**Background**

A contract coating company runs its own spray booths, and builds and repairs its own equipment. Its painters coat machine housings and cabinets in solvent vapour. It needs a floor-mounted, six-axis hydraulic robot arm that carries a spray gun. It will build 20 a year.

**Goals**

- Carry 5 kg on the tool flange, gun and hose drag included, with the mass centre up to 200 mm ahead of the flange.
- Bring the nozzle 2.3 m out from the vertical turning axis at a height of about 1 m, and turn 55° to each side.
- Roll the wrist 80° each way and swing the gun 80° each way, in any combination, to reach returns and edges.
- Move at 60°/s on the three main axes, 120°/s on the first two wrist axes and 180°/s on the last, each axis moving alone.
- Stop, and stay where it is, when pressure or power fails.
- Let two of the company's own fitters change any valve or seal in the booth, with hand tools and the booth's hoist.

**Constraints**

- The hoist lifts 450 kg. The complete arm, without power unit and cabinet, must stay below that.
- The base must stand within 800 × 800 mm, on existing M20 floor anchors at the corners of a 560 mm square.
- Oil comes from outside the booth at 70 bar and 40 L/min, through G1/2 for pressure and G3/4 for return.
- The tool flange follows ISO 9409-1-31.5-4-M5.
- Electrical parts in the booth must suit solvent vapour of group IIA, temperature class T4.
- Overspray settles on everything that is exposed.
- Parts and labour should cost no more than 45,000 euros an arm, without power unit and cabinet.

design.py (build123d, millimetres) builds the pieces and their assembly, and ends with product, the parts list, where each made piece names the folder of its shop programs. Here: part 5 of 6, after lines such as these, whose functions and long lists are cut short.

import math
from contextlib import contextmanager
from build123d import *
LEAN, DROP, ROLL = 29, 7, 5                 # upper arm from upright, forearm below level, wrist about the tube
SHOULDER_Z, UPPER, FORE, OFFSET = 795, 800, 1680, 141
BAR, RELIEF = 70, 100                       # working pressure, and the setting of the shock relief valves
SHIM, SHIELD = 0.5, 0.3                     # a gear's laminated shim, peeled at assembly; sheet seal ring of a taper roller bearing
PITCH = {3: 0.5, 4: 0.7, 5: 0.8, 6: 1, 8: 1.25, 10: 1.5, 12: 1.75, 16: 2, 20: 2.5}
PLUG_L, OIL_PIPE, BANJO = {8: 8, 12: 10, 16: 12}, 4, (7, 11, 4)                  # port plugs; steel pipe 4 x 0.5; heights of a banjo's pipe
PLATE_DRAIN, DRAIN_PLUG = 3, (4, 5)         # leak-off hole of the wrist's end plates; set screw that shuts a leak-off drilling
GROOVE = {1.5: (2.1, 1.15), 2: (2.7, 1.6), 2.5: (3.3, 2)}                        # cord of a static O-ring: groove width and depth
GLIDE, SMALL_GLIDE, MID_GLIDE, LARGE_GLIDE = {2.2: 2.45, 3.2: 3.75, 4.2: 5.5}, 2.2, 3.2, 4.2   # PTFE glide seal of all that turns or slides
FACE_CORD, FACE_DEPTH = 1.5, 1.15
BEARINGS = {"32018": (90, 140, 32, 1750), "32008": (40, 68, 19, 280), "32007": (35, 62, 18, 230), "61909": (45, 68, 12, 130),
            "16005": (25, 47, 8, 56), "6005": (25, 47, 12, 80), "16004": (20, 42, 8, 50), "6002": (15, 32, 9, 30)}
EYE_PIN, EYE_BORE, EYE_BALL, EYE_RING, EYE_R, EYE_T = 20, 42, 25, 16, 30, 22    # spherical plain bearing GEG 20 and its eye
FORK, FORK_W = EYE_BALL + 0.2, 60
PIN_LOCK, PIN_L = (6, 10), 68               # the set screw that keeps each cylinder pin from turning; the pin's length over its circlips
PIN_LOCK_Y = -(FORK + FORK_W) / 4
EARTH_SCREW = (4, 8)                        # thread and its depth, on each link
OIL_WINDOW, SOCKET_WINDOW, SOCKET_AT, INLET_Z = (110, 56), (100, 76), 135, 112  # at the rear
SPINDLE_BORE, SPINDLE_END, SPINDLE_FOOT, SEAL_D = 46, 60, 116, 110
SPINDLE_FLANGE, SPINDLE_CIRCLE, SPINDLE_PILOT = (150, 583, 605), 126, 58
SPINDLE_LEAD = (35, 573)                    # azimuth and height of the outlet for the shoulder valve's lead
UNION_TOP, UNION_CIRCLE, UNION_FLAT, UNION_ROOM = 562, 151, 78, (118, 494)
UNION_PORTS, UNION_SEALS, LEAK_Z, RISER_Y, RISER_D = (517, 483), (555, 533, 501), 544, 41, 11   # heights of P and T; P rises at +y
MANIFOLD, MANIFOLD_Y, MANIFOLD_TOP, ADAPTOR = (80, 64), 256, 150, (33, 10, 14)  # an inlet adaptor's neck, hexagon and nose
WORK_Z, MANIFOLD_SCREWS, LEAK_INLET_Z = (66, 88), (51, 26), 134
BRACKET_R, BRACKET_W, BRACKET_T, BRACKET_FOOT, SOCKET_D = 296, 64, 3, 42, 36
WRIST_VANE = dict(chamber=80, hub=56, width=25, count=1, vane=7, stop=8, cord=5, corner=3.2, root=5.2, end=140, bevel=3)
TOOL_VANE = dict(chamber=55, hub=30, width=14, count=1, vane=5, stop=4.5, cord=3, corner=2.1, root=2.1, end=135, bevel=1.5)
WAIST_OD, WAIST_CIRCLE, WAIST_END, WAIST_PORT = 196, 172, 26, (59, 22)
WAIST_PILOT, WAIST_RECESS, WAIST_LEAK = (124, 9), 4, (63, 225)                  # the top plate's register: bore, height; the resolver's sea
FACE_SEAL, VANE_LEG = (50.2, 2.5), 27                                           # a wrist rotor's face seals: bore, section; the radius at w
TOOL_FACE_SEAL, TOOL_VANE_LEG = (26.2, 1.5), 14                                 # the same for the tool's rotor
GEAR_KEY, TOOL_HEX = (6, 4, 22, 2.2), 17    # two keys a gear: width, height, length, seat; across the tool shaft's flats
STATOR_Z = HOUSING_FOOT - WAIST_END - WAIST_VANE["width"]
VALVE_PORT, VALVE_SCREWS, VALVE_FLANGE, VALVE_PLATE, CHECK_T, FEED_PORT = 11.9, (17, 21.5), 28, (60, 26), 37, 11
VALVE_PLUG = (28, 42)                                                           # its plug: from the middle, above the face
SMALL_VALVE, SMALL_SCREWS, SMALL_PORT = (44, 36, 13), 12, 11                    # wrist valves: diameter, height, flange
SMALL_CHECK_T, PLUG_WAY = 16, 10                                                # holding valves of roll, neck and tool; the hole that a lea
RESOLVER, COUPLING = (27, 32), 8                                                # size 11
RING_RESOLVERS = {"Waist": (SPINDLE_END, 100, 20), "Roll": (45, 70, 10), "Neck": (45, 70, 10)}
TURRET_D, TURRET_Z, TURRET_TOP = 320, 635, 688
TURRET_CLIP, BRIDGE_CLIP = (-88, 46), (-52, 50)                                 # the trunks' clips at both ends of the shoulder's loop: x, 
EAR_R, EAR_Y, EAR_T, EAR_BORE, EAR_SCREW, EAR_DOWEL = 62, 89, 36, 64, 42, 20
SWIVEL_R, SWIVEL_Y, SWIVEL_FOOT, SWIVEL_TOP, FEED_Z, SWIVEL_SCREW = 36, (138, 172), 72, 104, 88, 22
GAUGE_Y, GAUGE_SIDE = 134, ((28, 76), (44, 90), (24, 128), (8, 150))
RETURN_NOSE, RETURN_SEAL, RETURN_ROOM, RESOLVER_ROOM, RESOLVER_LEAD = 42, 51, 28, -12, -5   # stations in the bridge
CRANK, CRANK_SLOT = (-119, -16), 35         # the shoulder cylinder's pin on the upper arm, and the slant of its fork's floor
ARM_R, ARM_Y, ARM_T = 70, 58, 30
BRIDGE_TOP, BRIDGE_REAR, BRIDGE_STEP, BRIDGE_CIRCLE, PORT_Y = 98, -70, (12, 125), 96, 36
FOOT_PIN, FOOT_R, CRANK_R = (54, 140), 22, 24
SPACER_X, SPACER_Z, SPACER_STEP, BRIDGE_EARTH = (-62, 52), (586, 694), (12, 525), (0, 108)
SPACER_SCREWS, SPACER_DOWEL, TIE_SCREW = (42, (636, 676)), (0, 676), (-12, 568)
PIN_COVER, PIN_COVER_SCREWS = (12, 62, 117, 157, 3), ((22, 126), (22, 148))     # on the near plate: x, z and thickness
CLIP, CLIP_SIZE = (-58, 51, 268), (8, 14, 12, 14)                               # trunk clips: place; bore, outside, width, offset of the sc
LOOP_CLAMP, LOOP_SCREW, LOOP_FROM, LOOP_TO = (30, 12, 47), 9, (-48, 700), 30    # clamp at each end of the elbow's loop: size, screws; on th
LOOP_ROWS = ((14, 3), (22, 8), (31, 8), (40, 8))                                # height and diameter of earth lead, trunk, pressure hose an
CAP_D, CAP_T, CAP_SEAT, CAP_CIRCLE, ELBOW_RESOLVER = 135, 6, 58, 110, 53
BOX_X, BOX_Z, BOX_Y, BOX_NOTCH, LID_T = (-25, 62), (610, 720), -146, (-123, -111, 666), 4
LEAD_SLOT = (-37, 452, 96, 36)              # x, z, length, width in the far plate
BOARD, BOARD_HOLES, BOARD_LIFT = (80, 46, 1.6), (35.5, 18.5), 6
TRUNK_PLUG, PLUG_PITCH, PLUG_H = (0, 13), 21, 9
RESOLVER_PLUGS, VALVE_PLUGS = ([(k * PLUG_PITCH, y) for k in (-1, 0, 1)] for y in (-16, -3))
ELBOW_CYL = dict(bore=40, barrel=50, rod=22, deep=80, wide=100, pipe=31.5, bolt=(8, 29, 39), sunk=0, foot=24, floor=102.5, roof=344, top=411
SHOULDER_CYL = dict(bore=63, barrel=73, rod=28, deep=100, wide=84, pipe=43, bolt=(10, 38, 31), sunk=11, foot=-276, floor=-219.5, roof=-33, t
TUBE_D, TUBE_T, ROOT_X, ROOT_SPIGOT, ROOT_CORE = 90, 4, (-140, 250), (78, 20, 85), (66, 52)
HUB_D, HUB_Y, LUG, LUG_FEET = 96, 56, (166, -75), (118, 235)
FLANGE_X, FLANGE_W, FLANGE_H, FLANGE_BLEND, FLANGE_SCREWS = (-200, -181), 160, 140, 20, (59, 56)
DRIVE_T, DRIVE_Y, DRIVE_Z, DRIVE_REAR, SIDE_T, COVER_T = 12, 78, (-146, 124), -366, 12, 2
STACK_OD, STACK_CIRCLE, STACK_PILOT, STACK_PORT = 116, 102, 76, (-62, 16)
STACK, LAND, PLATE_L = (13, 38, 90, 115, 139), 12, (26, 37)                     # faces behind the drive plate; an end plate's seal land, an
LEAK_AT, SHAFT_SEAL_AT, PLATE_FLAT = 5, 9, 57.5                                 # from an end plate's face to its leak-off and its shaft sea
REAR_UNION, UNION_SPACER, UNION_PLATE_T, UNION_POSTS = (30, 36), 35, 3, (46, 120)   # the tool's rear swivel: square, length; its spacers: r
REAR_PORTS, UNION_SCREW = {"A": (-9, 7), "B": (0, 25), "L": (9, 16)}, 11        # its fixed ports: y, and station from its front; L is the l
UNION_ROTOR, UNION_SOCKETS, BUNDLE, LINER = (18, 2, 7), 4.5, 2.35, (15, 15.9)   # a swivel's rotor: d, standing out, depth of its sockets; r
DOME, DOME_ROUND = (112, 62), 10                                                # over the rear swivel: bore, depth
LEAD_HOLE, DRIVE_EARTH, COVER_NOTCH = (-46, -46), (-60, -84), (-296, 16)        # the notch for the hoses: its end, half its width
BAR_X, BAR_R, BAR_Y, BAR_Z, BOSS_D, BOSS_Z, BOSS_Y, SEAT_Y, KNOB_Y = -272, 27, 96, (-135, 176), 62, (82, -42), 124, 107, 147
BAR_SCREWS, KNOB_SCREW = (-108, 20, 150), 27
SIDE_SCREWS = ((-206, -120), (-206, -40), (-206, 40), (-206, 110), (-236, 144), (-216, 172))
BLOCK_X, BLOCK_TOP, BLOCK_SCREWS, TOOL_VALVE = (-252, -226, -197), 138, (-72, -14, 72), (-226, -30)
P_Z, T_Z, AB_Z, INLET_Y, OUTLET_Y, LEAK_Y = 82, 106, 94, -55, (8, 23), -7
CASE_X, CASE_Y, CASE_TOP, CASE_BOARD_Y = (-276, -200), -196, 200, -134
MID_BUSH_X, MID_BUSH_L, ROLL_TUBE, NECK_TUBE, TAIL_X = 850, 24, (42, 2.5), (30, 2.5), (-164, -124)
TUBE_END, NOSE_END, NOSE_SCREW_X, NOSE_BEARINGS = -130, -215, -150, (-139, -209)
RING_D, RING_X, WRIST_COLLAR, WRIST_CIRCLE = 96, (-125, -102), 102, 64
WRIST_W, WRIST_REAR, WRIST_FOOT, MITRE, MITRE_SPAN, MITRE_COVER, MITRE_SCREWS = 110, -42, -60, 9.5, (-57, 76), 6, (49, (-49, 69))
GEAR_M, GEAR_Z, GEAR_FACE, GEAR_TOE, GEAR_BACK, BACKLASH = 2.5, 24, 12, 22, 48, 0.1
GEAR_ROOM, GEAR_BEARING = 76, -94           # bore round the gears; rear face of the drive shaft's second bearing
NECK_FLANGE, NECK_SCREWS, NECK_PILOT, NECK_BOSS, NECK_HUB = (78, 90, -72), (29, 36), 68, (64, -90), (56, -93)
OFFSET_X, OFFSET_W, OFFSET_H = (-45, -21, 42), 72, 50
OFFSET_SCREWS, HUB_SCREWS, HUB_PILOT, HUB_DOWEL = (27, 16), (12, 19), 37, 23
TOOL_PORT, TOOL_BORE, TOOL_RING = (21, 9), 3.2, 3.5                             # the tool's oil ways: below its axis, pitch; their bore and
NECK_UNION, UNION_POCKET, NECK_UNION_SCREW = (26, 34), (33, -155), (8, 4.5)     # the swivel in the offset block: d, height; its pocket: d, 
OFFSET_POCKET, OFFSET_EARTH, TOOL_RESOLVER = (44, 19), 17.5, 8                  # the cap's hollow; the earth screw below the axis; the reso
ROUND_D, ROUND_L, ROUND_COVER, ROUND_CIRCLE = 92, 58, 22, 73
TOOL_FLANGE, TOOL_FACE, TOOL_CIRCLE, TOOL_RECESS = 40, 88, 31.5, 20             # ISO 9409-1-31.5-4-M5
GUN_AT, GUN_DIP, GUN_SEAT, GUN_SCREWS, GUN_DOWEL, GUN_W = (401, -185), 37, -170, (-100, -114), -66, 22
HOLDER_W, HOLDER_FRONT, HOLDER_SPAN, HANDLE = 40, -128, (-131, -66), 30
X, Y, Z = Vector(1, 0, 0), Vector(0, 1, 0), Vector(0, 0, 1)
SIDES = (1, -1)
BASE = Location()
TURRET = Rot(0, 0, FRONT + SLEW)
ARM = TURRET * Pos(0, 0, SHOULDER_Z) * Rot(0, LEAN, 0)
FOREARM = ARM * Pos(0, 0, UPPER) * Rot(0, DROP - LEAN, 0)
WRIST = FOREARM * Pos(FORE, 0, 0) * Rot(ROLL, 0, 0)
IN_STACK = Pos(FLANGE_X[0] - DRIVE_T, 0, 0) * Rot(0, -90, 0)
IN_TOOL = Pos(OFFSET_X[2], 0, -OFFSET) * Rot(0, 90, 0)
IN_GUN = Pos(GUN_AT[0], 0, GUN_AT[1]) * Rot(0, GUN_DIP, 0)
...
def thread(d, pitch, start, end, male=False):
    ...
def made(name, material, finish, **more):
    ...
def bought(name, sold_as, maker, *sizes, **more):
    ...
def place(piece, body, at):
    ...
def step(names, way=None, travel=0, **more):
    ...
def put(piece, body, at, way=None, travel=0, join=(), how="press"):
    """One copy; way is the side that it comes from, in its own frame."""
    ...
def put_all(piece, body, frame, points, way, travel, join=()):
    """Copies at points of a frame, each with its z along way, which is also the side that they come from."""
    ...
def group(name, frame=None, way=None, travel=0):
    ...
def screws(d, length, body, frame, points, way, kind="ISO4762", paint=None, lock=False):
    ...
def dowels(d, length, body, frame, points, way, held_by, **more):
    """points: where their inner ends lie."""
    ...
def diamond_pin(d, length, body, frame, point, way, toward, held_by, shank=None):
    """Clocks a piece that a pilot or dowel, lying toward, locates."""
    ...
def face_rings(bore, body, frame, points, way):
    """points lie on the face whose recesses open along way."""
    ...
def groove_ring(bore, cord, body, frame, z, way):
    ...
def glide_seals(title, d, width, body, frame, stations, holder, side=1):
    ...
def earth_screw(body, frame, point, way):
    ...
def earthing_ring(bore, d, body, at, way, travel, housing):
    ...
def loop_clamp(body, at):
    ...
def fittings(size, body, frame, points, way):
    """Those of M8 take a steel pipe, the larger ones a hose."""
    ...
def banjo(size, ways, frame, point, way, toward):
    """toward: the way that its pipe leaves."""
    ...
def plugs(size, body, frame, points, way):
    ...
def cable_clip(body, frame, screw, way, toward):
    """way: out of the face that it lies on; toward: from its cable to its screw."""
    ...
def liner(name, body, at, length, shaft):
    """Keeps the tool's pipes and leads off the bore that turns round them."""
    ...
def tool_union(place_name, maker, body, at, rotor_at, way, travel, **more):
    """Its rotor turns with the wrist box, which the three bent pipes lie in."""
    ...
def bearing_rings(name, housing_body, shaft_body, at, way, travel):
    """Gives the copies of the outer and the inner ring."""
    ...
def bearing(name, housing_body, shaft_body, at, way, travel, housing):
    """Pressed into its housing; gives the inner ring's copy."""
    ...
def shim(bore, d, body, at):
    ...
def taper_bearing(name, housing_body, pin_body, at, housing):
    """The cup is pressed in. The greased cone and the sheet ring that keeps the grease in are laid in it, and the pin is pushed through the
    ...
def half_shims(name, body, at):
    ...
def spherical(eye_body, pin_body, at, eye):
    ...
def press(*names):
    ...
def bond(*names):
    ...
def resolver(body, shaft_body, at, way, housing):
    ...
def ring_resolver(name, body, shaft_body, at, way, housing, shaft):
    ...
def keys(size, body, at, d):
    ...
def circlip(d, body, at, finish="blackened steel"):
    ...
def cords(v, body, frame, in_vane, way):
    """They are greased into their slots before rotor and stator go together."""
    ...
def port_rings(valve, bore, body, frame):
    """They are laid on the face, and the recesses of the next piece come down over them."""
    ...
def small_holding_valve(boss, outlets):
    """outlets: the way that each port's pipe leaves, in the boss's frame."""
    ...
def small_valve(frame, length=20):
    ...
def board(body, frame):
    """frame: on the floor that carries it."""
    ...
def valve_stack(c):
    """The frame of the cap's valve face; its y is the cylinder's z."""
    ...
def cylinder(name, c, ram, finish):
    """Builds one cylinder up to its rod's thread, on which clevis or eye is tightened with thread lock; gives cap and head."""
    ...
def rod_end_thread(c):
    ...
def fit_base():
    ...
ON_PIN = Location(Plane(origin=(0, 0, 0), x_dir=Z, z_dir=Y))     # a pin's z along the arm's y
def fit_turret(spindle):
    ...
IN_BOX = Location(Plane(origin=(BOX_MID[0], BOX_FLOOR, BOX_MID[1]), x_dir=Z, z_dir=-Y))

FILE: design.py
def fit_upper_arm(crank_ball):
    c, body = ELBOW_CYL, "upper arm"
    with group("upper arm", ARM, Z, 200):
        bridge = put(made("Bridge", ALU, ORANGE), body, ARM)
        shaft = resolver(body, "turret", ARM * facing((0, ARM_Y - 4, 0), Y), Z, bridge)
        fittings(12, body, ARM, [(0, s * PORT_Y, BRIDGE_STEP[1]) for s in SIDES], Z)
        fittings(12, body, ARM, [(BRIDGE_REAR, s * PORT_Y, FEED_Z + 14) for s in SIDES], -X)
        glide_seals("Rotary seal", RETURN_TRACK, MID_GLIDE, body, ARM * ON_PIN, (-RETURN_SEAL,), bridge)
        earth_screw(body, ARM, *on_x(BRIDGE_REAR, [BRIDGE_EARTH]), -X)
        for s, at in zip(SIDES, on_z(BRIDGE_STEP[1], BRIDGE_CLIP_SCREWS)):
            cable_clip(body, ARM, at, Z, -Y * s)
        with group("elbow cylinder", ELBOW_RAM, Z, 80):
            cap, _ = cylinder("elbow", c, ELBOW_RAM, ORANGE)
            put(made("Clevis", "aluminium 7075-T6", ORANGE, threads=rod_end_thread(c)), "elbow rod", ELBOW_RAM * Pos(0, 0, c["length"]), Z, 25)
            ball = spherical("elbow barrel", body, ELBOW_RAM, cap)
        pivot_pin(body, ARM, FOOT_PIN, X, bridge, ball)
        for s in SIDES:
            face_rings(12, body, ARM, [(0, s * ARM_Y, FEED_Z)], Y * s)
        for s, name in zip(SIDES, ("Near plate", "Far plate")):
            first, second, third = on_y(s * ARM_OUT, [*BRIDGE_DOWELS, SPACER_DOWEL])
            with group(name.lower(), ARM, Y * s, 40):
                plate = put(made(name, ALU, ORANGE), body, ARM)
                cable_clip(body, ARM, *on_y(s * ARM_Y, [CLIP_SCREW]), -Y * s, X)
                dowels(8, 40, body, ARM, [first - Y * s * 40], Y * s, [plate], finish=ORANGE)
                for at, toward in ((second, X), (third, Z)):
                    diamond_pin(8, 40, body, ARM, at, -Y * s, toward, plate, shank=ARM_T)
            screws(10, 40, body, ARM, on_y(s * (ARM_OUT - 11), BRIDGE_HOLES), Y * s, paint=ORANGE)
            if s > 0:
                put(made("Spacer", ALU, ORANGE), body, ARM, -Y, 15)
                tie = bought("Tie screw", "DIN 7984 low-head screw M20x60", make_screw, "DIN7984", 20, 60, finish=ORANGE, threads=[thread(20, 2.5, (0, 0, 0), (0, 0, -60), True)])
                put_all(tie, body, ARM, on_y(ARM_OUT, [TIE_SCREW]), Y, 62)
            screws(10, 40, body, ARM, on_y(s * (ARM_OUT - 11), SPACER_HOLES), Y * s, paint=ORANGE)
            taper_bearing("32008", body, "turret", ARM * facing((0, s * PIN_END, 0), Y * s), plate)
    pivot_pin(body, ARM, CRANK, -X, bridge, crank_ball)
    made("Pin shim", SHIM_STEEL, "steel")
    for name, turn in zip(("Pressure pin", "Return pin"), (0, 180)):
        at = TURRET * Pos(0, 0, SHOULDER_Z) * Rot(0, 0, turn) * ON_PIN
        pin = put(made(name, ALLOY, ORANGE), "turret", at, Z, 90)
        if not turn:
            bond(shaft, pin)
            plugs(12, "turret", at, [(0, 0, SWIVEL_Y[1] - 1)], Z)
        half_shims("Pin shim", "turret", at * Pos(0, 0, EAR_Y + EAR_T))
        screws(6, 16, "turret", at, on_z(PIN_FACE - 6, PIN_HOLES), Z, paint=ORANGE, lock=True)
    for name, side, port_at, way, heads, length in (("Swivel", ARM, (0, SWIVEL_MID, SWIVEL_TOP), Z, SWIVEL_Y[1] - 20, 110), ("Gauge block", ARM * Rot(0, 0, 180), (0, GAUGE_Y, FEED_Z), Y, GAUGE_Y - 12, 80)):
        with group(name.lower(), side, Y, 40):
            block = put(made(name, ALU, ORANGE), body, side)
            face_rings(12, body, side, [(0, ARM_OUT, FEED_Z)], -Y)
            plugs(12, body, side, [port_at], way)
            if name == "Swivel":
                for width, stations in SWIVEL_SEALS.items():
                    glide_seals("Rotary seal", SWIVEL_TRACK, width, body, side * ON_PIN, stations, block)
        screws(8, length, body, side, on_y(heads, SWIVEL_HOLES), Y)
    put(made("Pin cover", ALU, ORANGE), body, ARM, Y, 20)
    screws(4, 12, body, ARM, on_y(ARM_OUT + PIN_COVER[4], PIN_COVER_SCREWS), Y, "ISO10642", ORANGE, lock=True)
    loop_clamp(body, ARM * ON_FAR_PLATE)
    put(made("Junction box", ALU, ORANGE), body, ARM, -Y, 20)
    screws(6, 16, body, ARM, on_y(BOX_FLOOR + 7, BOX_HOLES), -Y, lock=True)
    for (x, y, z, d), way in zip(BOX_ENTRIES, (Z, -Z)):
        step([place(bought(f"Grommet {d}", f"rubber grommet for a hole of {d}", make_grommet, d, 5, material="rubber NBR", finish="black rubber"), body, ARM * facing((x, y, z), way))], in_place="opened")
    board(body, ARM * IN_BOX)
    put(made("Junction gasket", RUBBER, "black rubber"), body, ARM, -Y, 20)
    put(made("Junction lid", ALU, ORANGE), body, ARM, -Y, 20)
    screws(4, 12, body, ARM, on_y(BOX_Y - LID_T, BOX_LID_HOLES), -Y, "ISO7380", ORANGE)


def pull_dowel(title, length, body, frame, foot, way, held, lock, toward, grooves=()):
    """foot: its inner end; lock: the point of its axis that the set screw, which comes from toward, bears on."""
    sold_as = f"pivot pin {EYE_PIN} m6 x {length} with two circlip grooves and a puller thread" if grooves else f"ISO 8735 pull dowel {EYE_PIN} m6 x {length}"
    pin = bought(title, sold_as + ", hardened and ground", make_pull_dowel, length, grooves, material="tool steel O1", finish=ORANGE)
    put_all(pin, body, frame, [foot], way, length + 2, held)
    screws(*PIN_LOCK, body, frame, [Vector(lock) + toward * (EYE_PIN / 2 + PIN_LOCK[1])], toward, "ISO4026", lock=True)


def pivot_pin(body, frame, at, toward, *held):
    """Goes in from the far side; a circlip outside each cheek of the fork keeps it there."""
    t = CLIPS[EYE_PIN][1]
    grooves = [(PIN_L + s * (FORK_W + t + 0.2)) / 2 for s in (-1, 1)]
    pull_dowel("Cylinder pin", PIN_L, body, frame, *on_y(PIN_L / 2, [at]), -Y, held, *on_y(PIN_LOCK_Y, [at]), toward, grooves)
    for s in SIDES:
        circlip(EYE_PIN, body, frame * facing(*on_y(s * (FORK_W / 2 + 0.1), [at]), Y * s), ORANGE)


ALONG = Rot(0, 90, 0) * Rot(0, 0, 180)      # a piece's z along the tube, its x upward
ROLLED = FOREARM * Rot(ROLL, 0, 0)
DRIVEN = WRIST * Rot(180 / GEAR_Z, 0, 0)    # half a tooth on
OWNERS = ("wrist", "neck shaft")            # what the rotors of roll and neck turn with
ON_REAR_UNION = IN_STACK * Pos(0, 0, REAR_UNION_Z)
NECK_UNION_TOP, LINER_END = UNION_POCKET[1] + NECK_UNION[1], 4.5 - GEAR_TOE
BANJO_WAYS = ({"P": 45, "T": 135, "A": 90, "B": 315}, {"P": 315, "T": 225, "A": 135, "B": 225})       # on the holding valves of roll and neck
IN_CASE = Location(Plane(origin=(CASE_BACK, CASE_BOARD_Y, CASE_MID), x_dir=Y, z_dir=X))


def fit_stack(body, stack):
    """Both wrist actuators as one cartridge, which slides over the shafts' splines."""
    v, plates, rotors = WRIST_VANE, [], []

    def plate(name, at, first=False):
        with group(f"wrist end plate {len(plates) + 1}", stack, None if first else Z, 50):
            plates.append(put(name, body, stack * at))
            glide_seals("Rotary seal", BEARINGS["61909"][0], MID_GLIDE, body, stack * at, (SHAFT_SEAL_AT,), plates[-1])
            sold_as = f"PTFE face seal with NBR energiser, for a groove of {FACE_SEAL[0]} x {GROOVE[FACE_SEAL[1]][0]} x {GROOVE[FACE_SEAL[1]][1]}"
            put(bought("Rotor face seal", sold_as, make_face_seal, *FACE_SEAL, material=RUBBER, finish="#6a5a3c plastic"), body, stack * at * Pos(0, 0, -0.3), -Z, 5, plates[-1:])
            banjo(5, 1 if first else 2, stack * at, (-PLATE_FLAT, 0, LEAK_AT), -X, -Z)
            bearing("61909", body, OWNERS[(len(plates) - 1) // 2], stack * at * Pos(0, 0, LAND + 1), Z, 30, plates[-1])

    made("Wrist stator", DUCTILE, "cast iron")
    ends = [made(name, IRON, "cast iron") for name in ("Front plate", "Middle plate", "Rear plate")]
    for k, (name, owner) in enumerate(zip(("Roll", "Neck"), OWNERS)):
        rotor, fixed = (frame * Pos(0, 0, STACK[2 * k]) for frame in (ROLLED * IN_STACK, stack))
        plate(ends[k], IN_PLATES[2 * k], first=not k)
        with group(f"{name.lower()} rotor", stack, Z, 50):
            rotors.append(put(made(f"{name} vane rotor", C45, "steel"), owner, rotor))
            put(bought("Wrist vane seal", f"polyurethane vane seal, cord {v['cord']}, U-shaped for a vane of {v['width']}", make_vane_seal, v, material="TPU", finish="#d8b030 plastic"), owner, rotor, X, 20)
        with group(f"{name.lower()} stator", stack, Z, 70):
            stator = put("Wrist stator", body, fixed)
            groove_ring(85, 2.5, body, fixed, 0, -Z)
            groove_ring(85, 2.5, body, fixed, v["width"], Z)
            cords(v, body, fixed, False, Z)
            fittings(8, body, fixed, [(STACK_PORT[0], s * STACK_PORT[1], v["width"] / 2) for s in SIDES], -X)
        plate(ends[k + 1], IN_PLATES[2 * k + 1])
    dowels(6, 130, body, stack, on_z(1, STACK_DOWELS), Z, [stator])
    for name, owner, at, housing, rotor in zip(("Roll", "Neck"), OWNERS, IN_PLATES[::3], plates[::3], rotors):
        ring_resolver(name, body, owner, stack * at * Pos(0, 0, PLATE_L[1] - RING_RESOLVERS[name][2]), Z, housing, rotor)

def fit_forearm():
    body, foot = "forearm", HUB_Y - BEARINGS["32007"][2]
    with group("forearm", ARM, Z, 180):
        root = put(made("Root", "aluminium A356", ORANGE), body, FOREARM)
        put(made("Root flange", ALU, ORANGE), body, FOREARM, -X, 25, [root], "weld")
        tube = put(made("Tube", ALU, ORANGE), body, FOREARM, X, 100, [root], "glue")
        screws(5, 12, body, FOREARM, TUBE_HOLES, -Y, "ISO10642", ORANGE, lock=True)
        put(made("Drive plate", ALU, BLACK), body, FOREARM, -X, 20)
        earth_screw(body, FOREARM, *on_x(STACK_X, [DRIVE_EARTH]), -X)
        screws(8, 30, body, FOREARM, on_x(FLANGE_X[1], FLANGE_HOLES), X, paint=ORANGE)
        put(made("Mid sleeve", ALU, "aluminium"), body, FOREARM * Pos(MID_BUSH_X, 0, 0), X, FORE - MID_BUSH_X, [tube], "glue")
        put(made("Nose sleeve", ALU, "aluminium"), body, FOREARM * Pos(FORE, 0, 0), X, 100, [tube], "glue")
        put(made("Mid bush", "acetal (POM)", "white plastic"), body, FOREARM * Pos(MID_BUSH_X, 0, 0), X, FORE - MID_BUSH_X)
        screws(4, 16, body, FOREARM, [(MID_BUSH_X + MID_BUSH_L / 2, -TUBE_D / 2, 0)], -Y, "ISO10642", ORANGE)
        ball = spherical(body, "elbow rod", FOREARM * Pos(LUG[0], 0, LUG[1]), root)
        for s in SIDES:
            taper_bearing("32007", body, "upper arm", FOREARM * facing((0, s * foot, 0), Y * s), root)
    made("Pivot cap", ALLOY, ORANGE)
    made("Cap shim", SHIM_STEEL, "steel")
    for s in SIDES:
        at = ARM * Location(Plane(origin=(0, 0, UPPER), x_dir=Z, z_dir=Y * s))
        with group(f"pivot cap {'near' if s > 0 else 'far'}", at, Z, 60):
            cap = put("Pivot cap", "upper arm", at)
            if s > 0:
                put(bought("Core plug", f"DIN 443 sealing cap {RESOLVER[0]}", make_core_plug, material="steel DC01", finish="zinc steel"), "upper arm", at * Pos(0, 0, foot + 1), -Z, 15, [cap])
        half_shims("Cap shim", "upper arm", at * Pos(0, 0, ARM_OUT))
        screws(5, 16, "upper arm", at, on_z(ARM_OUT + CAP_T, CAP_HOLES), Z, "ISO10642", ORANGE, lock=True)
    bond(resolver("upper arm", body, ARM * facing((0, -ELBOW_RESOLVER, UPPER), Y), -Z, cap), root)
    pivot_pin("elbow rod", ELBOW_RAM, (0, ELBOW_CYL["length"]), X, "Clevis-1", ball)

    nut, far = NOSE_BEARINGS[1], FORE + 200
    with group("roll shaft", FOREARM, X, far):
        spindle = put(made("Roll spindle", "structural steel S355", ORANGE, threads=[thread(45, 1.5, (nut - 12, 0, 0), (nut, 0, 0), True)]), "wrist", WRIST)
        shaft = put(made("Roll tube", "structural steel S355", "steel"), "wrist", ROLLED, -X, 25, [spindle], "weld")
        put(made("Roll tail", "structural steel S355", "steel"), "wrist", ROLLED, -X, 25, [shaft], "weld")
        front = FOREARM * Pos(FORE, 0, 0)
        with group("nose", FOREARM, -X, far):
            nose = put(made("Nose", ALU, ORANGE), body, front)
            for x, way in zip(NOSE_BEARINGS, (Z, -Z)):
                press(bearing("61909", body, "wrist", front * Pos(x, 0, 0) * ALONG, way, 25, nose), spindle)
        put(bought("Roll locknut", "locknut KM9, M45x1.5, with locking insert", make_locknut, 45, 65, 10, finish="steel", threads=[thread(45, 1.5, (0, 0, 0), (0, 0, 10))]), "wrist", WRIST * Pos(nut - 10, 0, 0) * ALONG, -Z, far)
    for way in NOSE_WAYS:
        screws(5, 16, body, front, [X * NOSE_SCREW_X + way * (TUBE_D / 2)], way, "ISO10642", ORANGE, lock=True)
    with group("neck drive shaft", FOREARM, X, far + 200):
        gear_shaft = put(made("Gear shaft", "structural steel S355", "steel"), "neck shaft", DRIVEN)
        shaft = put(made("Neck tube", "structural steel S355", "steel"), "neck shaft", ROLLED, -X, 25, [gear_shaft], "weld")
        put(made("Neck tail", "structural steel S355", "steel"), "neck shaft", ROLLED, -X, 25, [shaft], "weld")
        liner("Shaft liner", "neck shaft", ROLLED * Pos(STACK_END - 2, 0, 0) * ALONG, FORE + LINER_END - STACK_END + 2, gear_shaft)
    with group("wrist actuators", stack := FOREARM * IN_STACK, Z, 190):
        fit_stack(body, stack)
    screws(6, 150, body, stack, on_z(STACK[4], STACK_BOLTS), Z)
    put_all(bought("Union spacer", f"steel spacer 5.3 x 10 x {UNION_SPACER}", make_sleeve, 5.3, 10, UNION_SPACER, material="steel", finish="zinc steel"), body, stack, on_z(STACK[4], POST_HOLES), Z, 20)
    with group("rear union", stack, Z, 20):
        put(made("Union plate", MILD, "zinc steel"), body, stack * Pos(0, 0, REAR_UNION_Z - UNION_PLATE_T))
        threads = [thread(4, PITCH[4], (*at, 0), (*at, 9)) for at in REAR_UNION_HOLES]
        tool_union("rear", make_rear_union, body, FOREARM * ON_REAR_UNION, ROLLED * ON_REAR_UNION * Rot(180, 0, 0), Z, 10, threads=threads)
        screws(4, 10, body, stack, on_z(REAR_UNION_Z - UNION_PLATE_T, REAR_UNION_HOLES), -Z, "ISO7380", lock=True)
    screws(5, 45, body, stack, on_z(REAR_UNION_Z, POST_HOLES), Z, lock=True)
    loop_clamp(body, FOREARM * ON_DRIVE_PLATE)

    with group("wrist manifold", FOREARM, Z, 30):
        put(made("Wrist manifold", ALU, GREY), body, FOREARM)
        fittings(12, body, FOREARM, on_x(BLOCK_X[0], [(INLET_Y, P_Z), (INLET_Y, T_Z)]), -X)
        outlets = [(y, z) for y in OUTLET_Y for z in (P_Z, T_Z)] + [(TOOL_VALVE[1] + s * SMALL_PORT, AB_Z) for s in SIDES] + [(LEAK_Y, T_Z)]
        fittings(8, body, FOREARM, on_x(BLOCK_X[0], outlets), -X)
        plugs(12, body, FOREARM, [(TOOL_VALVE[0] - SMALL_PORT, -DRIVE_Y, T_Z)], -Y)
        name = bought("Wrist oil filter", "screw-in last-chance oil filter, 25 micron, M12x1.5", make_filter, finish="brass", grams=110, threads=[thread(12, 1.5, (0, 0, 0), (0, 0, -10), True)])
        put_all(name, body, FOREARM, [(TOOL_VALVE[0] + SMALL_PORT, -DRIVE_Y, P_Z)], -Y, 12)
        valve = FOREARM * Pos(*TOOL_VALVE, DRIVE_Z[1])
        port_rings(SMALL_PORTS, 5, body, valve)
        sold_as = f"miniature double lock valve piloted by the supply, with shock relief at {RELIEF} bar, sandwich plate"
        put(bought("Tool holding valve", sold_as, make_tool_check_valve, finish="zinc steel", grams=140), body, valve, Z, 30)
        small_valve(valve * Pos(0, 0, SMALL_CHECK_T), 35)
    screws(6, 80, body, FOREARM, [(BLOCK_X[2] + 7, y, BLOCK_TOP) for y in BLOCK_SCREWS], Z)
    with group("side plate", FOREARM, Y, 30):
        put(made("Side plate", ALU, BLACK), body, FOREARM)
        put(made("Valve bar", "aluminium A356", BLACK), body, FOREARM, Y, 20)
        screws(6, 35, body, FOREARM, on_y(BAR_Y + BAR_R - 7, BAR_HOLES), Y, lock=True)
        made("Valve cap", ALU, BLACK)
        for at, outlets in zip((FOREARM * frame for frame in IN_BOSSES), BANJO_WAYS):
            small_holding_valve(at, outlets)
            small_valve(at * Pos(0, 0, SEAT_Y))
            put("Valve cap", body, at * Pos(0, 0, BOSS_Y), Z, 30)
            screws(3, 20, body, at, [(s * KNOB_SCREW, 0, KNOB_Y - 7) for s in SIDES], Z, paint=BLACK)
    screws(5, 16, body, FOREARM, on_y(SIDE_Y - 6, SIDE_SCREWS[:4]), Y, paint=BLACK)
    with group("valve case", FOREARM, Z, 50):
        case = put(made("Valve case", ALU, GREY), body, FOREARM)
        put(made("Lead seal", RUBBER, "black rubber"), body, FOREARM, -Z, 10, [case])
        board(body, FOREARM * IN_CASE)
        put(made("Case gasket", RUBBER, "black rubber"), body, FOREARM, X, 20)
        put(made("Case lid", "aluminium 5052-H32", GREY), body, FOREARM, X, 20)
        screws(4, 12, body, FOREARM, on_x(BLOCK_X[2], CASE_LID_HOLES), X, lock=True)
    screws(5, 16, body, FOREARM, on_y(SIDE_Y - 6, SIDE_SCREWS[4:]), Y, paint=BLACK)
    with group("drive cover", FOREARM, -X, 180):
        cover = put(made("Drive cover", "aluminium 5052-H32", BLACK), body, FOREARM)
        put(made("Cover dome", "aluminium 5052-H32", BLACK), body, FOREARM * facing((DRIVE_REAR - COVER_T, 0, 0), -X), Z, 20, [cover], "weld")
    screws(4, 10, body, FOREARM, on_y(-DRIVE_Y - COVER_T, [(SIDE_SCREWS[0][0], z) for z in COVER_SIDE_Z]), -Y, "ISO7380", BLACK, lock=True)
    screws(4, 10, body, FOREARM, [(DRIVE_REAR - COVER_T, DRIVE_Y + SIDE_T / 2, z) for z in COVER_REAR_Z], -X, "ISO7380", BLACK, lock=True)
    return spindle, gear_shaft


def mitre_gear(body, at, shaft):
    """The shim behind it sets the backlash, the one under its circlip the shaft's end play; it is then bonded on its keys."""
    shim(25, 31, body, at * Pos(0, 0, -GEAR_BACK))
    keys(GEAR_KEY, body, at * Pos(0, 0, GEAR_KEY_AT), 25)
    gear = bought("Mitre gear", f"mitre gear, module {GEAR_M}, {GEAR_Z} teeth, case-hardened and lapped, bore 25 with two keyways", make_mitre_gear, material="case-hardening steel 16MnCr5", finish="steel")
    put(gear, body, at, Z, 110, [shaft], "glue")
    shim(25, 31, body, at * Pos(0, 0, -GEAR_TOE - SHIM))
    circlip(25, body, at * Pos(0, 0, 0.05 - GEAR_TOE))


def tool_face_seal(at, travel, holder):
    """at: on the face, with its z into the groove."""
    sold_as = f"PTFE face seal with NBR energiser, for a groove of {TOOL_FACE_SEAL[0]} x {GROOVE[TOOL_FACE_SEAL[1]][0]} x {GROOVE[TOOL_FACE_SEAL[1]][1]}"
    name = bought("Tool face seal", sold_as, make_face_seal, *TOOL_FACE_SEAL, material=RUBBER, finish="#6a5a3c plastic")
    put(name, "neck", at * Pos(0, 0, -0.2), -Z, travel, [holder])


def fit_wrist(spindle, gear_shaft):
    dowels(5, 16, "wrist", WRIST, [(RING_X[1] - 8, 0, 40)], X, [spindle])
    with group("wrist box", WRIST, X, 100):
        box = put(made("Wrist box", ALU, ORANGE), "wrist", WRIST)
        press(bearing("6005", "wrist", "neck shaft", WRIST * Pos(GEAR_BEARING, 0, 0) * ALONG, -Z, 25, box), gear_shaft)
    screws(6, 60, "wrist", WRIST, on_x(-GEAR_BACK - 6, WRIST_HOLES), X)
    press(bearing("16005", "wrist", "neck shaft", WRIST * Pos(-GEAR_BACK - BEARINGS["16005"][2], 0, 0) * ALONG, Z, 120, box), gear_shaft)
    mitre_gear("neck shaft", DRIVEN * ALONG, gear_shaft)
    put(made("Slot bung", RUBBER, "#ea5418 plastic"), "wrist", WRIST, X, 40, [box])       # after the tool's three pipes have gone in
    screws(5, 8, "wrist", WRIST, [COLLAR_AT], COLLAR_WAY, "ISO7380", ORANGE, lock=True)
    with group("neck", WRIST, -Z, 60):
        housing = put(made("Neck housing", ALU, ORANGE), "wrist", WRIST)
        lower = bearing("6005", "wrist", "neck", WRIST * Pos(0, 0, NECK_BOSS[1]), -Z, 20, housing)
        neck = put(made("Neck", C45, ORANGE), "neck", WRIST, -Z, 80, [lower])       # a sleeve in the housing's open bore backs the inner ring
        earthing_ring(25, BEARINGS["6005"][1] - 7, "wrist", WRIST * Pos(0, 0, NECK_FLANGE[2]), Z, 60, housing)
        press(bearing("6005", "wrist", "neck", WRIST * Pos(0, 0, -GEAR_BACK - BEARINGS["6005"][2]), Z, 50, housing), neck)      # by both rings at once, with hub and flange on the nest
        mitre_gear("neck", WRIST, neck)
        liner("Neck liner", "neck", WRIST * Pos(0, 0, NECK_HUB[1] - 6), LINER_END - NECK_HUB[1] + 6, neck)
    screws(6, 16, "wrist", WRIST, on_z(NECK_FLANGE[2] + 7, four(*NECK_SCREWS)), -Z, paint=ORANGE, lock=True)
    put(made("Wrist cover", ALU, ORANGE), "wrist", WRIST * IN_MITRE, Z, 20)
    screws(5, 16, "wrist", WRIST * IN_MITRE, [p + Z * MITRE_COVER for p in MITRE_HOLES], Z, paint=ORANGE)

    tool, v, foot = WRIST * IN_TOOL, TOOL_VANE, OFFSET_TOP - OFFSET_H
    body = tool * Rot(0, 0, 180)
    chamber = body * Pos(0, 0, CHAMBER_Z)
    with group("offset block", WRIST, -Z, 25):
        block = put(made("Offset block", ALU, ORANGE), "neck", WRIST)
        shaft = resolver("neck", "tool", tool * Pos(0, 0, TOOL_RESOLVER), Z, block)
        face_rings(TOOL_RING, "neck", WRIST, on_z(UNION_POCKET[1] + 2 * FACE_DEPTH - FACE_CORD, NECK_UNION_PORTS), Z)
        threads, at = [thread(3, PITCH[3], (*p, -NECK_UNION[1]), (*p, 8 - NECK_UNION[1])) for p in NECK_UNION_HOLES], WRIST * Pos(0, 0, NECK_UNION_TOP)
        tool_union("neck", make_neck_union, "neck", at, at, Z, 50, threads=threads)
        screws(3, 16, "neck", WRIST, on_z(foot, NECK_UNION_HOLES), -Z, "ISO7380", ORANGE, lock=True)
        earth_screw("neck", WRIST, (OFFSET_X[1], 0, -OFFSET - OFFSET_EARTH), -X)
        diamond_pin(4, 12, "neck", WRIST, (HUB_DOWEL, 0, OFFSET_TOP - 6), Z, -X, block)
    screws(5, 55, "neck", WRIST, on_z(foot + 5, four(*HUB_SCREWS)), -Z, paint=ORANGE)
    with group("tool actuator", tool, Z, 35):
        housing = put(made("Round housing", "aluminium 7075-T6", ORANGE), "neck", body)
        glide_seals("Rotary seal", TOOL_TRACKS[0], SMALL_GLIDE, "neck", tool, REAR_SEALS, housing)
        groove_ring(59, 2.5, "neck", tool, ROUND_L, Z)
        face_rings(TOOL_RING, "neck", body, on_z(0, TOOL_OIL), -Z)
        first, second = on_z(ROUND_L - 8, ROUND_DOWELS)
        dowels(4, 16, "neck", tool, [first], Z, [housing])
        diamond_pin(4, 16, "neck", tool, second, Z, first - second, housing)
        tool_face_seal(body * facing((0, 0, CHAMBER_Z), -Z), 20, housing)
        cords(v, "neck", chamber, False, Z)
        with group("tool shaft", tool, Z, 50):
            cover = put(made("Round cover", "aluminium 7075-T6", ORANGE), "neck", body)
            glide_seals("Rotary seal", BEARINGS["16004"][0], SMALL_GLIDE, "neck", tool, FRONT_SEALS, cover)
            face_rings(TOOL_RING, "neck", body, on_z(ROUND_L, TOOL_OIL[1:2]), -Z)
            tool_face_seal(body * Pos(0, 0, ROUND_L), 5, cover)
            with group("tool flange and bearing", tool, Z, 75):
                flange = put(made("Tool flange", C45, "steel"), "tool", tool)
                dowels(5, 12, "tool", tool, ring_of(TOOL_CIRCLE, 1, TOOL_FACE - 5), Z, [flange])
                outer, inner = bearing_rings("16004", "neck", "tool", tool * Pos(0, 0, TOOL_BEARINGS[1]), -Z, 75)
                press(inner, flange)                                  # the anvil stands in the flange's recess, and a sleeve drives the inner ring
            bond(outer, cover)                                        # removable anaerobic retaining compound; the seat's shoulder takes the thrust
            bond(shaft, flange)
            with group("tool rotor", tool, -Z, 50):
                put(made("Tool vane rotor", C45, "steel"), "tool", chamber)
                sold_as = f"polyurethane vane seal, cord {v['cord']}, U-shaped for a vane of {v['width']}"
                put(bought("Tool vane seal", sold_as, make_vane_seal, v, TOOL_VANE_LEG, material="TPU", finish="#d8b030 plastic"), "tool", chamber, X, 20)
        screws(5, 25, "neck", tool, ring_of(ROUND_CIRCLE, 4, ROUND_L + ROUND_COVER - 7, 45), Z)
        screws(*DRAIN_PLUG, "neck", body, [p + X * 0.2 for p in TOOL_LEAKS], -X, "ISO4026", ORANGE, lock=True)
        press(bearing("6002", "neck", "tool", tool * Pos(0, 0, TOOL_BEARINGS[0]), -Z, 35, housing), flange)
        circlip(15, "tool", tool * Pos(0, 0, TOOL_BEARINGS[0] - 1.2))
        earthing_ring(*BEARINGS["6002"][:2], "neck", tool * Pos(0, 0, TOOL_END + 1), -Z, 30, housing)
    put(made("Offset cap", ALU, ORANGE), "neck", WRIST, -X, 30)
    screws(5, 90, "neck", WRIST, on_x(OFFSET_X[0] + 8, OFFSET_HOLES), -X, paint=ORANGE)
    bracket = put(made("Gun bracket", ALU, WHITE), "tool", WRIST, X, 20)
    screws(5, 35, "tool", WRIST, [p + X * BRACKET_GRIP for p in TOOL_HOLES], X)
    gun = WRIST * IN_GUN
    dowels(5, 16, "tool", gun, [(GUN_SEAT - 8, 0, GUN_DOWEL)], X, [bracket])
    with group("gun", gun, X, 30):
        butt = thread(6, 1, (GUN_SEAT + HANDLE, 0, GUN_SCREWS[1]), (GUN_SEAT + HANDLE - 18, 0, GUN_SCREWS[1]))
        put(bought("Spray gun", "air spray gun with air-worked trigger", make_spray_gun, material="aluminium", finish=WHITE, grams=750, threads=[butt]), "tool", gun)
        put(made("Gun holder", ALU, WHITE), "tool", gun, -Z, 70)
        screws(6, 16, "tool", gun, [(HOLDER_FRONT - 6, 0, GUN_SCREWS[1])], X, lock=True)
    screws(6, 50, "tool", gun, [(HOLDER_FRONT - 6, 0, GUN_SCREWS[0])], X)


def fit_robot():
    made("Valve plate", ALU, "aluminium")
    made("Terminal board", "FR4", "green plastic")
    fit_upper_arm(fit_turret(fit_base()))
    fit_wrist(*fit_forearm())


def copies(piece):
    return [at * SHAPES[piece] for at in PLACES[piece]]


# ================================================================ hoses and leads, all
# The hoses are PTFE-lined wire braid: outside 17, 13, 10 and 8, bores 13, 10, 6.5 and 5. None of them twists.
# The leak-offs, and all lines behind the wrist manifold, are annealed steel pipe 4 x 0.5.
# Intrinsically safe leads are blue; each holds screened pairs, drawn as one sheath, simplified. The earth leads are 2.5 mm2.
HOSE, PIPE, LEAD, EARTH = "black rubber", "zinc steel", "#2a62b8 plastic", "#8fb020 plastic"
OIL_SIDE = {"P": 1, "T": -1}                # pressure runs up the near side of turret and arm, and return down the far side


def line(d, finish, *legs, widest=None):
    """legs: (body, frame, corners). Each corner is rounded as widely as its neighbours allow, to five diameters."""
    bodies, points = zip(*[(body, p) for body, frame, corners in legs for p in moved(frame, corners)])
    ways = [(b - a).normalized() for a, b in zip(points, points[1:])]
    tans = [0] + [math.tan(math.radians(a.get_angle(b)) / 2) for a, b in zip(ways, ways[1:])] + [0]
    rooms = [((b - a).length - 0.5) / max(s + t, 1e-6) for a, b, s, t in zip(points, points[1:], tans, tans[1:])]
    through = [(bodies[0], points[0], ways[0])]
    for k in range(1, len(points) - 1):
        r, before, after = min(widest or 5 * d, *rooms[k - 1:k + 1]), ways[k - 1], ways[k]
        start, end = points[k] - before * (r * tans[k]), points[k] + after * (r * tans[k])
        middle = points[k] + (after - before).normalized() * (r * (math.hypot(1, tans[k]) - 1)) if tans[k] > 0.01 else points[k]
        stations = [(start, before), (middle, (before + after).normalized()), (end, after)]
        through += [(bodies[k], p, way) for p, way in (stations if tans[k] > 0.4 else stations[::2] if tans[k] > 0.01 else stations[1:2])]
    kept = through[:1] + [t for earlier, t in zip(through, through[1:]) if min((t[1] - p).length for p in (earlier[1], points[-1])) > 1.5] + [(bodies[-1], points[-1], ways[-1])]
    return {"d": d, "finish": finish, "through": [[body, [round(c, 2) for c in p], [round(c, 4) for c in way]] for body, p, way in kept]}


def backward(*legs):
    return [(body, frame, corners[::-1]) for body, frame, corners in legs[::-1]]


def valve_feed(c, name, rise):
    """Corners, in a cylinder's frame, that end on the fitting of its valve's port P or T."""
    x = math.copysign(FEED_PORT, VALVE_PORTS[name][0])
    return moved(valve_stack(c), [(x, VALVE_PLATE[0] / 2 + FITTING[12] + run, CHECK_T + VALVE_PLATE[1] / 2) for run in (rise, 0)])


def valve_lead(face):
    """Corners that end on the plug of the servo valve that stands on this face."""
    return moved(face, [(0, VALVE_PLUG[0] + run, VALVE_PLUG[1]) for run in (30, 0)])


def ram_lead(c):
    return valve_lead(valve_stack(c) * Pos(0, 0, CHECK_T + VALVE_PLATE[1]))


def boss_feed(k, name, run):
    """Corners, in the forearm's frame, that end in a banjo of the roll's (0) or the neck's (1) holding valve."""
    eye = Vector(*SMALL_PORTS[name], SIDE_Y - SMALL_CHECK_T - BANJO[0])
    return moved(IN_BOSSES[k], [eye + polar(r, BANJO_WAYS[k][name]) for r in (run, 2)])


def lug(screw, way, toward):
    """Corners that end on a ring terminal under an earth screw."""
    return [Vector(screw) + way * 2 + toward.normalized() * r for r in (16, EARTH_SCREW[0])]


def plug(at, rise):
    """Corners, in a board's frame, that end on one of its plugs."""
    z = BOARD_LIFT + BOARD[2] + PLUG_H
    return [(*at, z + rise), (*at, z)]


def hood(side):
    """Corners, in a board's frame, that end on the hood of its trunk plug."""
    x, y = TRUNK_PLUG
    return [(x + side * run, y, BOARD_LIFT + BOARD[2] + PLUG_H + 4) for run in (25, 0)]


def up_spindle(x, y, foot, top):
    """From the floor of the pedestal, at the height foot."""
    return ("base", TURRET, [(x, y, foot), (x, y, SPINDLE_FOOT + 20)]), ("turret", TURRET, [(x, y, top)])


def from_socket(y, z, *corners):
    return "base", IN_SOCKET, [(BRACKET_R - 20, y, INLET_Z + z), *corners]


def over_shoulder(low, high, lift):
    """A free loop behind the bridge, from the turret's top at y = low to the bridge's at y = high.
    It is 400 long from clip to clip; the clips stand 190 apart at the rearward lean, and 300 round the bridge at the forward one."""
    return ("turret", TURRET, [(-160, low, TURRET_TOP + lift), (-160, low, 780)]), ("upper arm", ARM, [(-128, high, BRIDGE_STEP[1] + lift)])


def trunk(s, y):
    """From the socket, up the spindle, and from clip to clip round the shoulder on the side s."""
    x, side, lift, (u, v), (p, q) = -13, 5 * s, CLIP_SIZE[1] / 2, TURRET_CLIP, BRIDGE_CLIP
    return (from_socket(y, 0, (222 - y, y, INLET_Z)), ("base", BASE, [(-41 - y, 163 - y, INLET_Z), (-6 + 6 * s, 70, 88)]), *up_spindle(x, side, 86, 612),
            ("turret", TURRET, [(x - 2, side, 646), (-30, s * 34, TURRET_TOP + lift), (u + 22, s * v, TURRET_TOP + lift)]), *over_shoulder(s * v, s * q, lift),
            ("upper arm", ARM, [(p + 42, s * q, BRIDGE_STEP[1] + lift), (p + 42, s * q, 185), *[(CLIP[0], s * CLIP[1], CLIP[2] + k) for k in (-30, 30)]]))


def through_slot(x, z, inside, outside):
    """Corners each side of the far plate's slot, which the line crosses at that height and 30 degrees."""
    return [(x, y, z - (y + (ARM_Y + ARM_OUT) / 2) * math.tan(math.radians(30))) for y in (inside, outside)]


def over_elbow(row, inside):
    """Out through the far plate, and from clamp to clamp in a free arch beside the elbow's axis.
    The arch is 270 long; the clamps stand 133 apart with the forearm up and 253 with it down."""
    (x, z), high, half = LOOP_FROM, LOOP_ROWS[row][0], LOOP_CLAMP[1] / 2
    y, end = -ARM_OUT - high, -DRIVE_Y - high
    return (("upper arm", ARM, [*through_slot(x, LEAD_SLOT[1] + 30 - 1.2 * high, inside, y), (x, y, z + half), (x, y, z + 122), (x - 62, y, z + 122)]),
            ("forearm", FOREARM, [(-165, end, LOOP_TO), (FLANGE_X[0], end, LOOP_TO)]))


def along_tube(y, z):
    """A lead in the liners, beside the pipes: from the rear, round the corner between the mitre gears, and down the neck."""
    return ("forearm", FOREARM, [(DRIVE_REAR - 11, y, z)]), ("wrist", ROLLED, [(TAIL_X[1], y, z)]), ("wrist", WRIST, [(z, y, z)]), ("neck", WRIST, [(z, y, NECK_HUB[1] - 12)])

def supply_hoses():
    """The main hoses stand still and end on the rotary union; those of the shoulder turn with the head plate."""
    found, tip = [], MANIFOLD_Y - MANIFOLD[1] / 2 - FITTING[18]
    for (name, s), (x, *_), z, front in zip(OIL_SIDE.items(), SUPPLY, UNION_PORTS, (-235, -200)):
        found.append(line(17, HOSE, ("base", BASE, [(x, tip, INLET_Z), (x, tip - 25, INLET_Z), (s * 34, 105, 45), (s * 34, front, 45), (0, front, z), (0, -UNION_FLAT - FITTING[18], z)])))
        way_round = [(0, EAR_MID, 500)] if s > 0 else [(0, -EAR_MID, 530), (-110, -160, 515), (-225, -90, 495), (-225, 100, 480)]
        found.append(line(13, HOSE, ("turret", TURRET, [(0, s * EAR_MID, SPINDLE_FLANGE[2] - FITTING[12]), *way_round]), ("shoulder barrel", SHOULDER_RAM, valve_feed(SHOULDER_CYL, name, 85))))
        rear, y = BRIDGE_REAR - FITTING[12], s * PORT_Y
        found.append(line(10, HOSE, ("upper arm", ARM, [(rear, y, FEED_Z + 14), (rear - 40, y, FEED_Z + 14), (rear - 24, y, 230), (rear - 8, s * 20, 325)]), ("elbow barrel", ELBOW_RAM, valve_feed(ELBOW_CYL, name, 48))))
        for at, high, low, t, wide in zip(WORK_PORTS, WORK_Z, (62, 80), (s, -s), (205, 235)):
            u, v = s * WAIST_PORT[0], t * WAIST_PORT[1]
            found.append(line(10, HOSE, ("base", BASE, [(s * (MANIFOLD[0] / 2 + FITTING[12]), at.Y, high), (s * 90, at.Y, high), (s * wide, 95, low), (s * wide, v, low), (u, v, low),
                                                        (u, v, STATOR_Z - WAIST_END - FITTING[12])])))
    start, end = polar(*WAIST_LEAK, STATOR_Z - WAIST_END - FITTING[8]), Vector(-MANIFOLD[0] / 2 - FITTING[8], MANIFOLD_Y, LEAK_INLET_Z)
    return found + [line(OIL_PIPE, PIPE, ("base", BASE, [start, (start.X, start.Y, 100), (-185, -36, 100), (-185, 40, 170), (-100, end.Y - 40, 160), end - X * 40, end]))]


def elbow_loop():
    """The wrist's trunk, pressure hose and return hose."""
    found, x = [], CASE_ENTRY[0]
    inside = {"P": [(-244, 30), (-280, -63, 27), (-323, -60, 26), (-323, INLET_Y, P_Z)], "T": [(-262, 30), (-292, -68, 22), (-340, -66, 20), (-340, INLET_Y, T_Z)]}
    for row, (name, s) in enumerate(OIL_SIDE.items(), 2):
        y, (high, d), ((turn, z), *rest) = s * PORT_Y, LOOP_ROWS[row], inside[name]
        found.append(line(d, HOSE, ("upper arm", ARM, [(0, y, BRIDGE_STEP[1] + FITTING[12]), (0, y, 170), (0, s * 39, 300)]), *over_elbow(row, s * 39),
                          ("forearm", FOREARM, [(turn, -DRIVE_Y - high, z), *rest, (BLOCK_X[0] - FITTING[12], *rest[-1][1:])])))
    high, d = LOOP_ROWS[1]
    return found + [line(d, LEAD, *trunk(1, -9), *over_elbow(1, CLIP[1]), ("forearm", FOREARM, [(-238, -DRIVE_Y - high, LOOP_TO), (x, -58, 52), (x, ENTRY_TRUNK, 74), (x, ENTRY_TRUNK, 181)]),
                         ("forearm", FOREARM * IN_CASE, hood(1)), widest=30)]


def wrist_pipes():
    """All stand still on the forearm: from the manifold to the valves of roll and neck, on to their actuators, and to the tool's rear swivel."""
    found, tip, under, (wide, near), plane = [], BLOCK_X[0] - FITTING[8], STACK_PORT[0] - FITTING[8], OUTLET_Y, SIDE_Y - SMALL_CHECK_T - BANJO[0]
    behind, window, rail, low = DRIVE_REAR + 5.5, DOME[0] / 2 - 8, -PLATE_FLAT - BANJO[0], -100

    def pipe(*corners):
        found.append(line(OIL_PIPE, PIPE, ("forearm", FOREARM, corners), widest=3.5 * OIL_PIPE))

    def union_port(name, side):
        y, station = REAR_PORTS[name]
        return moved(ON_REAR_UNION, [(side * r, y, station) for r in (window, REAR_UNION[0] / 2 - 3)])

    pipe((tip, near, P_Z), (-300, near, P_Z), *boss_feed(0, "P", 40))
    pipe((tip, near, T_Z), (-290, near, T_Z), *boss_feed(0, "T", 26))
    pipe((tip, wide, P_Z), (-314, wide, P_Z), (-314, plane - 4, 50), *boss_feed(1, "P", 56))
    pipe((tip, wide, T_Z), (-340, wide, T_Z), (-340, plane, 60), (-340, plane, -74), *boss_feed(1, "T", 30))
    roll, neck, y = *ROTOR_X, STACK_PORT[1]
    pipe(*boss_feed(0, "A", 42)[::-1], (-325, plane + 7, 40), (-325, plane + 7, -122), (roll, 30, -122), (roll, -y, -122), (roll, -y, under))
    pipe(*boss_feed(0, "B", 33)[::-1], (roll, plane, low), (roll, y, low), (roll, y, under))
    pipe(*boss_feed(1, "A", 16)[::-1], (-250, plane, -110), (neck, 30, -112), (neck, -y, -112), (neck, -y, under))
    pipe(*boss_feed(1, "B", 22)[::-1], (-302, 56, -64), (neck, 44, -96), (neck, y, -96), (neck, y, under))
    for name, start in (("A", (TOOL_VALVE[1] - SMALL_PORT, AB_Z)), ("B", (TOOL_VALVE[1] + SMALL_PORT, AB_Z)), ("L", (LEAK_Y, T_Z))):
        pipe((tip, *start), (behind, *start), (behind, REAR_PORTS[name][0], window), *union_port(name, 1))
    pipe((STACK_X - STACK[0] + LEAK_AT, 0, rail), (STACK_X - STACK[4] - 1, 0, rail), (DRIVE_REAR, 0, -window), *union_port("L", -1))
    return found


def tool_pipes():
    """Two work lines and the leak-off of axis 6, from swivel to swivel. They are bent once, between the mitre gears, and so turn as one with the wrist box:
    the rear swivel takes up the roll, and the one in the offset block the neck's turn."""
    found, rear, (_, out, deep) = [], STACK_X - REAR_UNION_Z, UNION_ROTOR
    for way in ring_of(2, 3, 0):
        (u, v, _), (p, q, _) = way * BUNDLE, way * UNION_SOCKETS
        found.append(line(OIL_PIPE, PIPE, ("wrist", ROLLED, [(rear + out - deep + 1, q, p), (rear + 6, q, p), (STACK_END - 4, v, u)]),
                          ("wrist", WRIST, [(u, v, u), (u, v, NECK_HUB[1] - 8), (p, q, NECK_UNION_TOP + 6), (p, q, NECK_UNION_TOP + out - deep + 1)]), widest=15 + u))
    return found


def base_leads():
    ring, hole = polar(RING_RESOLVERS["Waist"][1] / 2, 90, STATOR_Z - WAIST_END - 6), (SPINDLE_LEAD[0], SPINDLE_LEAD[1] + 2)
    valve = valve_lead(IN_MANIFOLD * Pos(0, 0, CHECK_T))
    return [
        line(5, LEAD, from_socket(-8, 9, (235, -8, INLET_Z + 9), (235, -75, 165)), ("base", BASE, [valve[0] - X * 45, *valve])),
        line(4, LEAD, from_socket(2, 11, (215, 2, INLET_Z + 11)), ("base", BASE, [(-38, 165, 126), (0, 110, ring.Z), ring])),
        line(5, LEAD, from_socket(8, -9, (205, 8, INLET_Z - 9)), ("base", BASE, [(-46, 150, 104), (-22, 70, 72)]), *up_spindle(10, 7, 72, 480),
             ("turret", TURRET, [polar(12, *hole), polar(120, *hole), (10, 165, 570), (-70, 185, 480)]), ("shoulder barrel", SHOULDER_RAM, ram_lead(SHOULDER_CYL)))]


def arm_leads():
    (u, v, foot, _), (p, q, top, _), box, (x, z, _, _) = *BOX_ENTRIES, ARM * IN_BOX, LEAD_SLOT
    return [
        line(CLIP_SIZE[0], LEAD, *trunk(-1, 2), ("upper arm", ARM, [(-36, -49, 350), *through_slot(x + 6, z - 14, -49, v), (u - 4, v, foot - 25), (u - 4, v, foot + 10)]), ("upper arm", box, hood(-1)), widest=60),
        line(3, LEAD, ("upper arm", ARM, [(0, ARM_Y - 4 - RESOLVER[1], 0), (RESOLVER_LEAD + 2, 1, 0), (RESOLVER_LEAD, 0, 138), (-24, -38, 142), (-25, -38, 230), (-20, -51, 320), *through_slot(x + 14, z - 2, -50, v + 6),
                                          (u + 5, v + 3, foot - 30), (u + 5, v + 3, foot + 6), (u + 14, v - 8, foot + 18)]), ("upper arm", box, plug(RESOLVER_PLUGS[0], 15))),
        line(3, LEAD, ("elbow barrel", ELBOW_RAM, ram_lead(ELBOW_CYL)[::-1]), ("upper arm", ARM, [(-50, 0, 335), *through_slot(x + 12, z - 27, 0, v - 3), (u + 4, v - 4, foot - 27), (u + 4, v - 4, foot + 8)]),
             ("upper arm", box, plug(VALVE_PLUGS[1], 17))),
        line(3, LEAD, ("upper arm", ARM, [(0, -ELBOW_RESOLVER - RESOLVER[1], UPPER), (0, -102, UPPER), (p, q, top + 20), (p, q, top - 10)]), ("upper arm", box, plug(RESOLVER_PLUGS[2], 17)))]
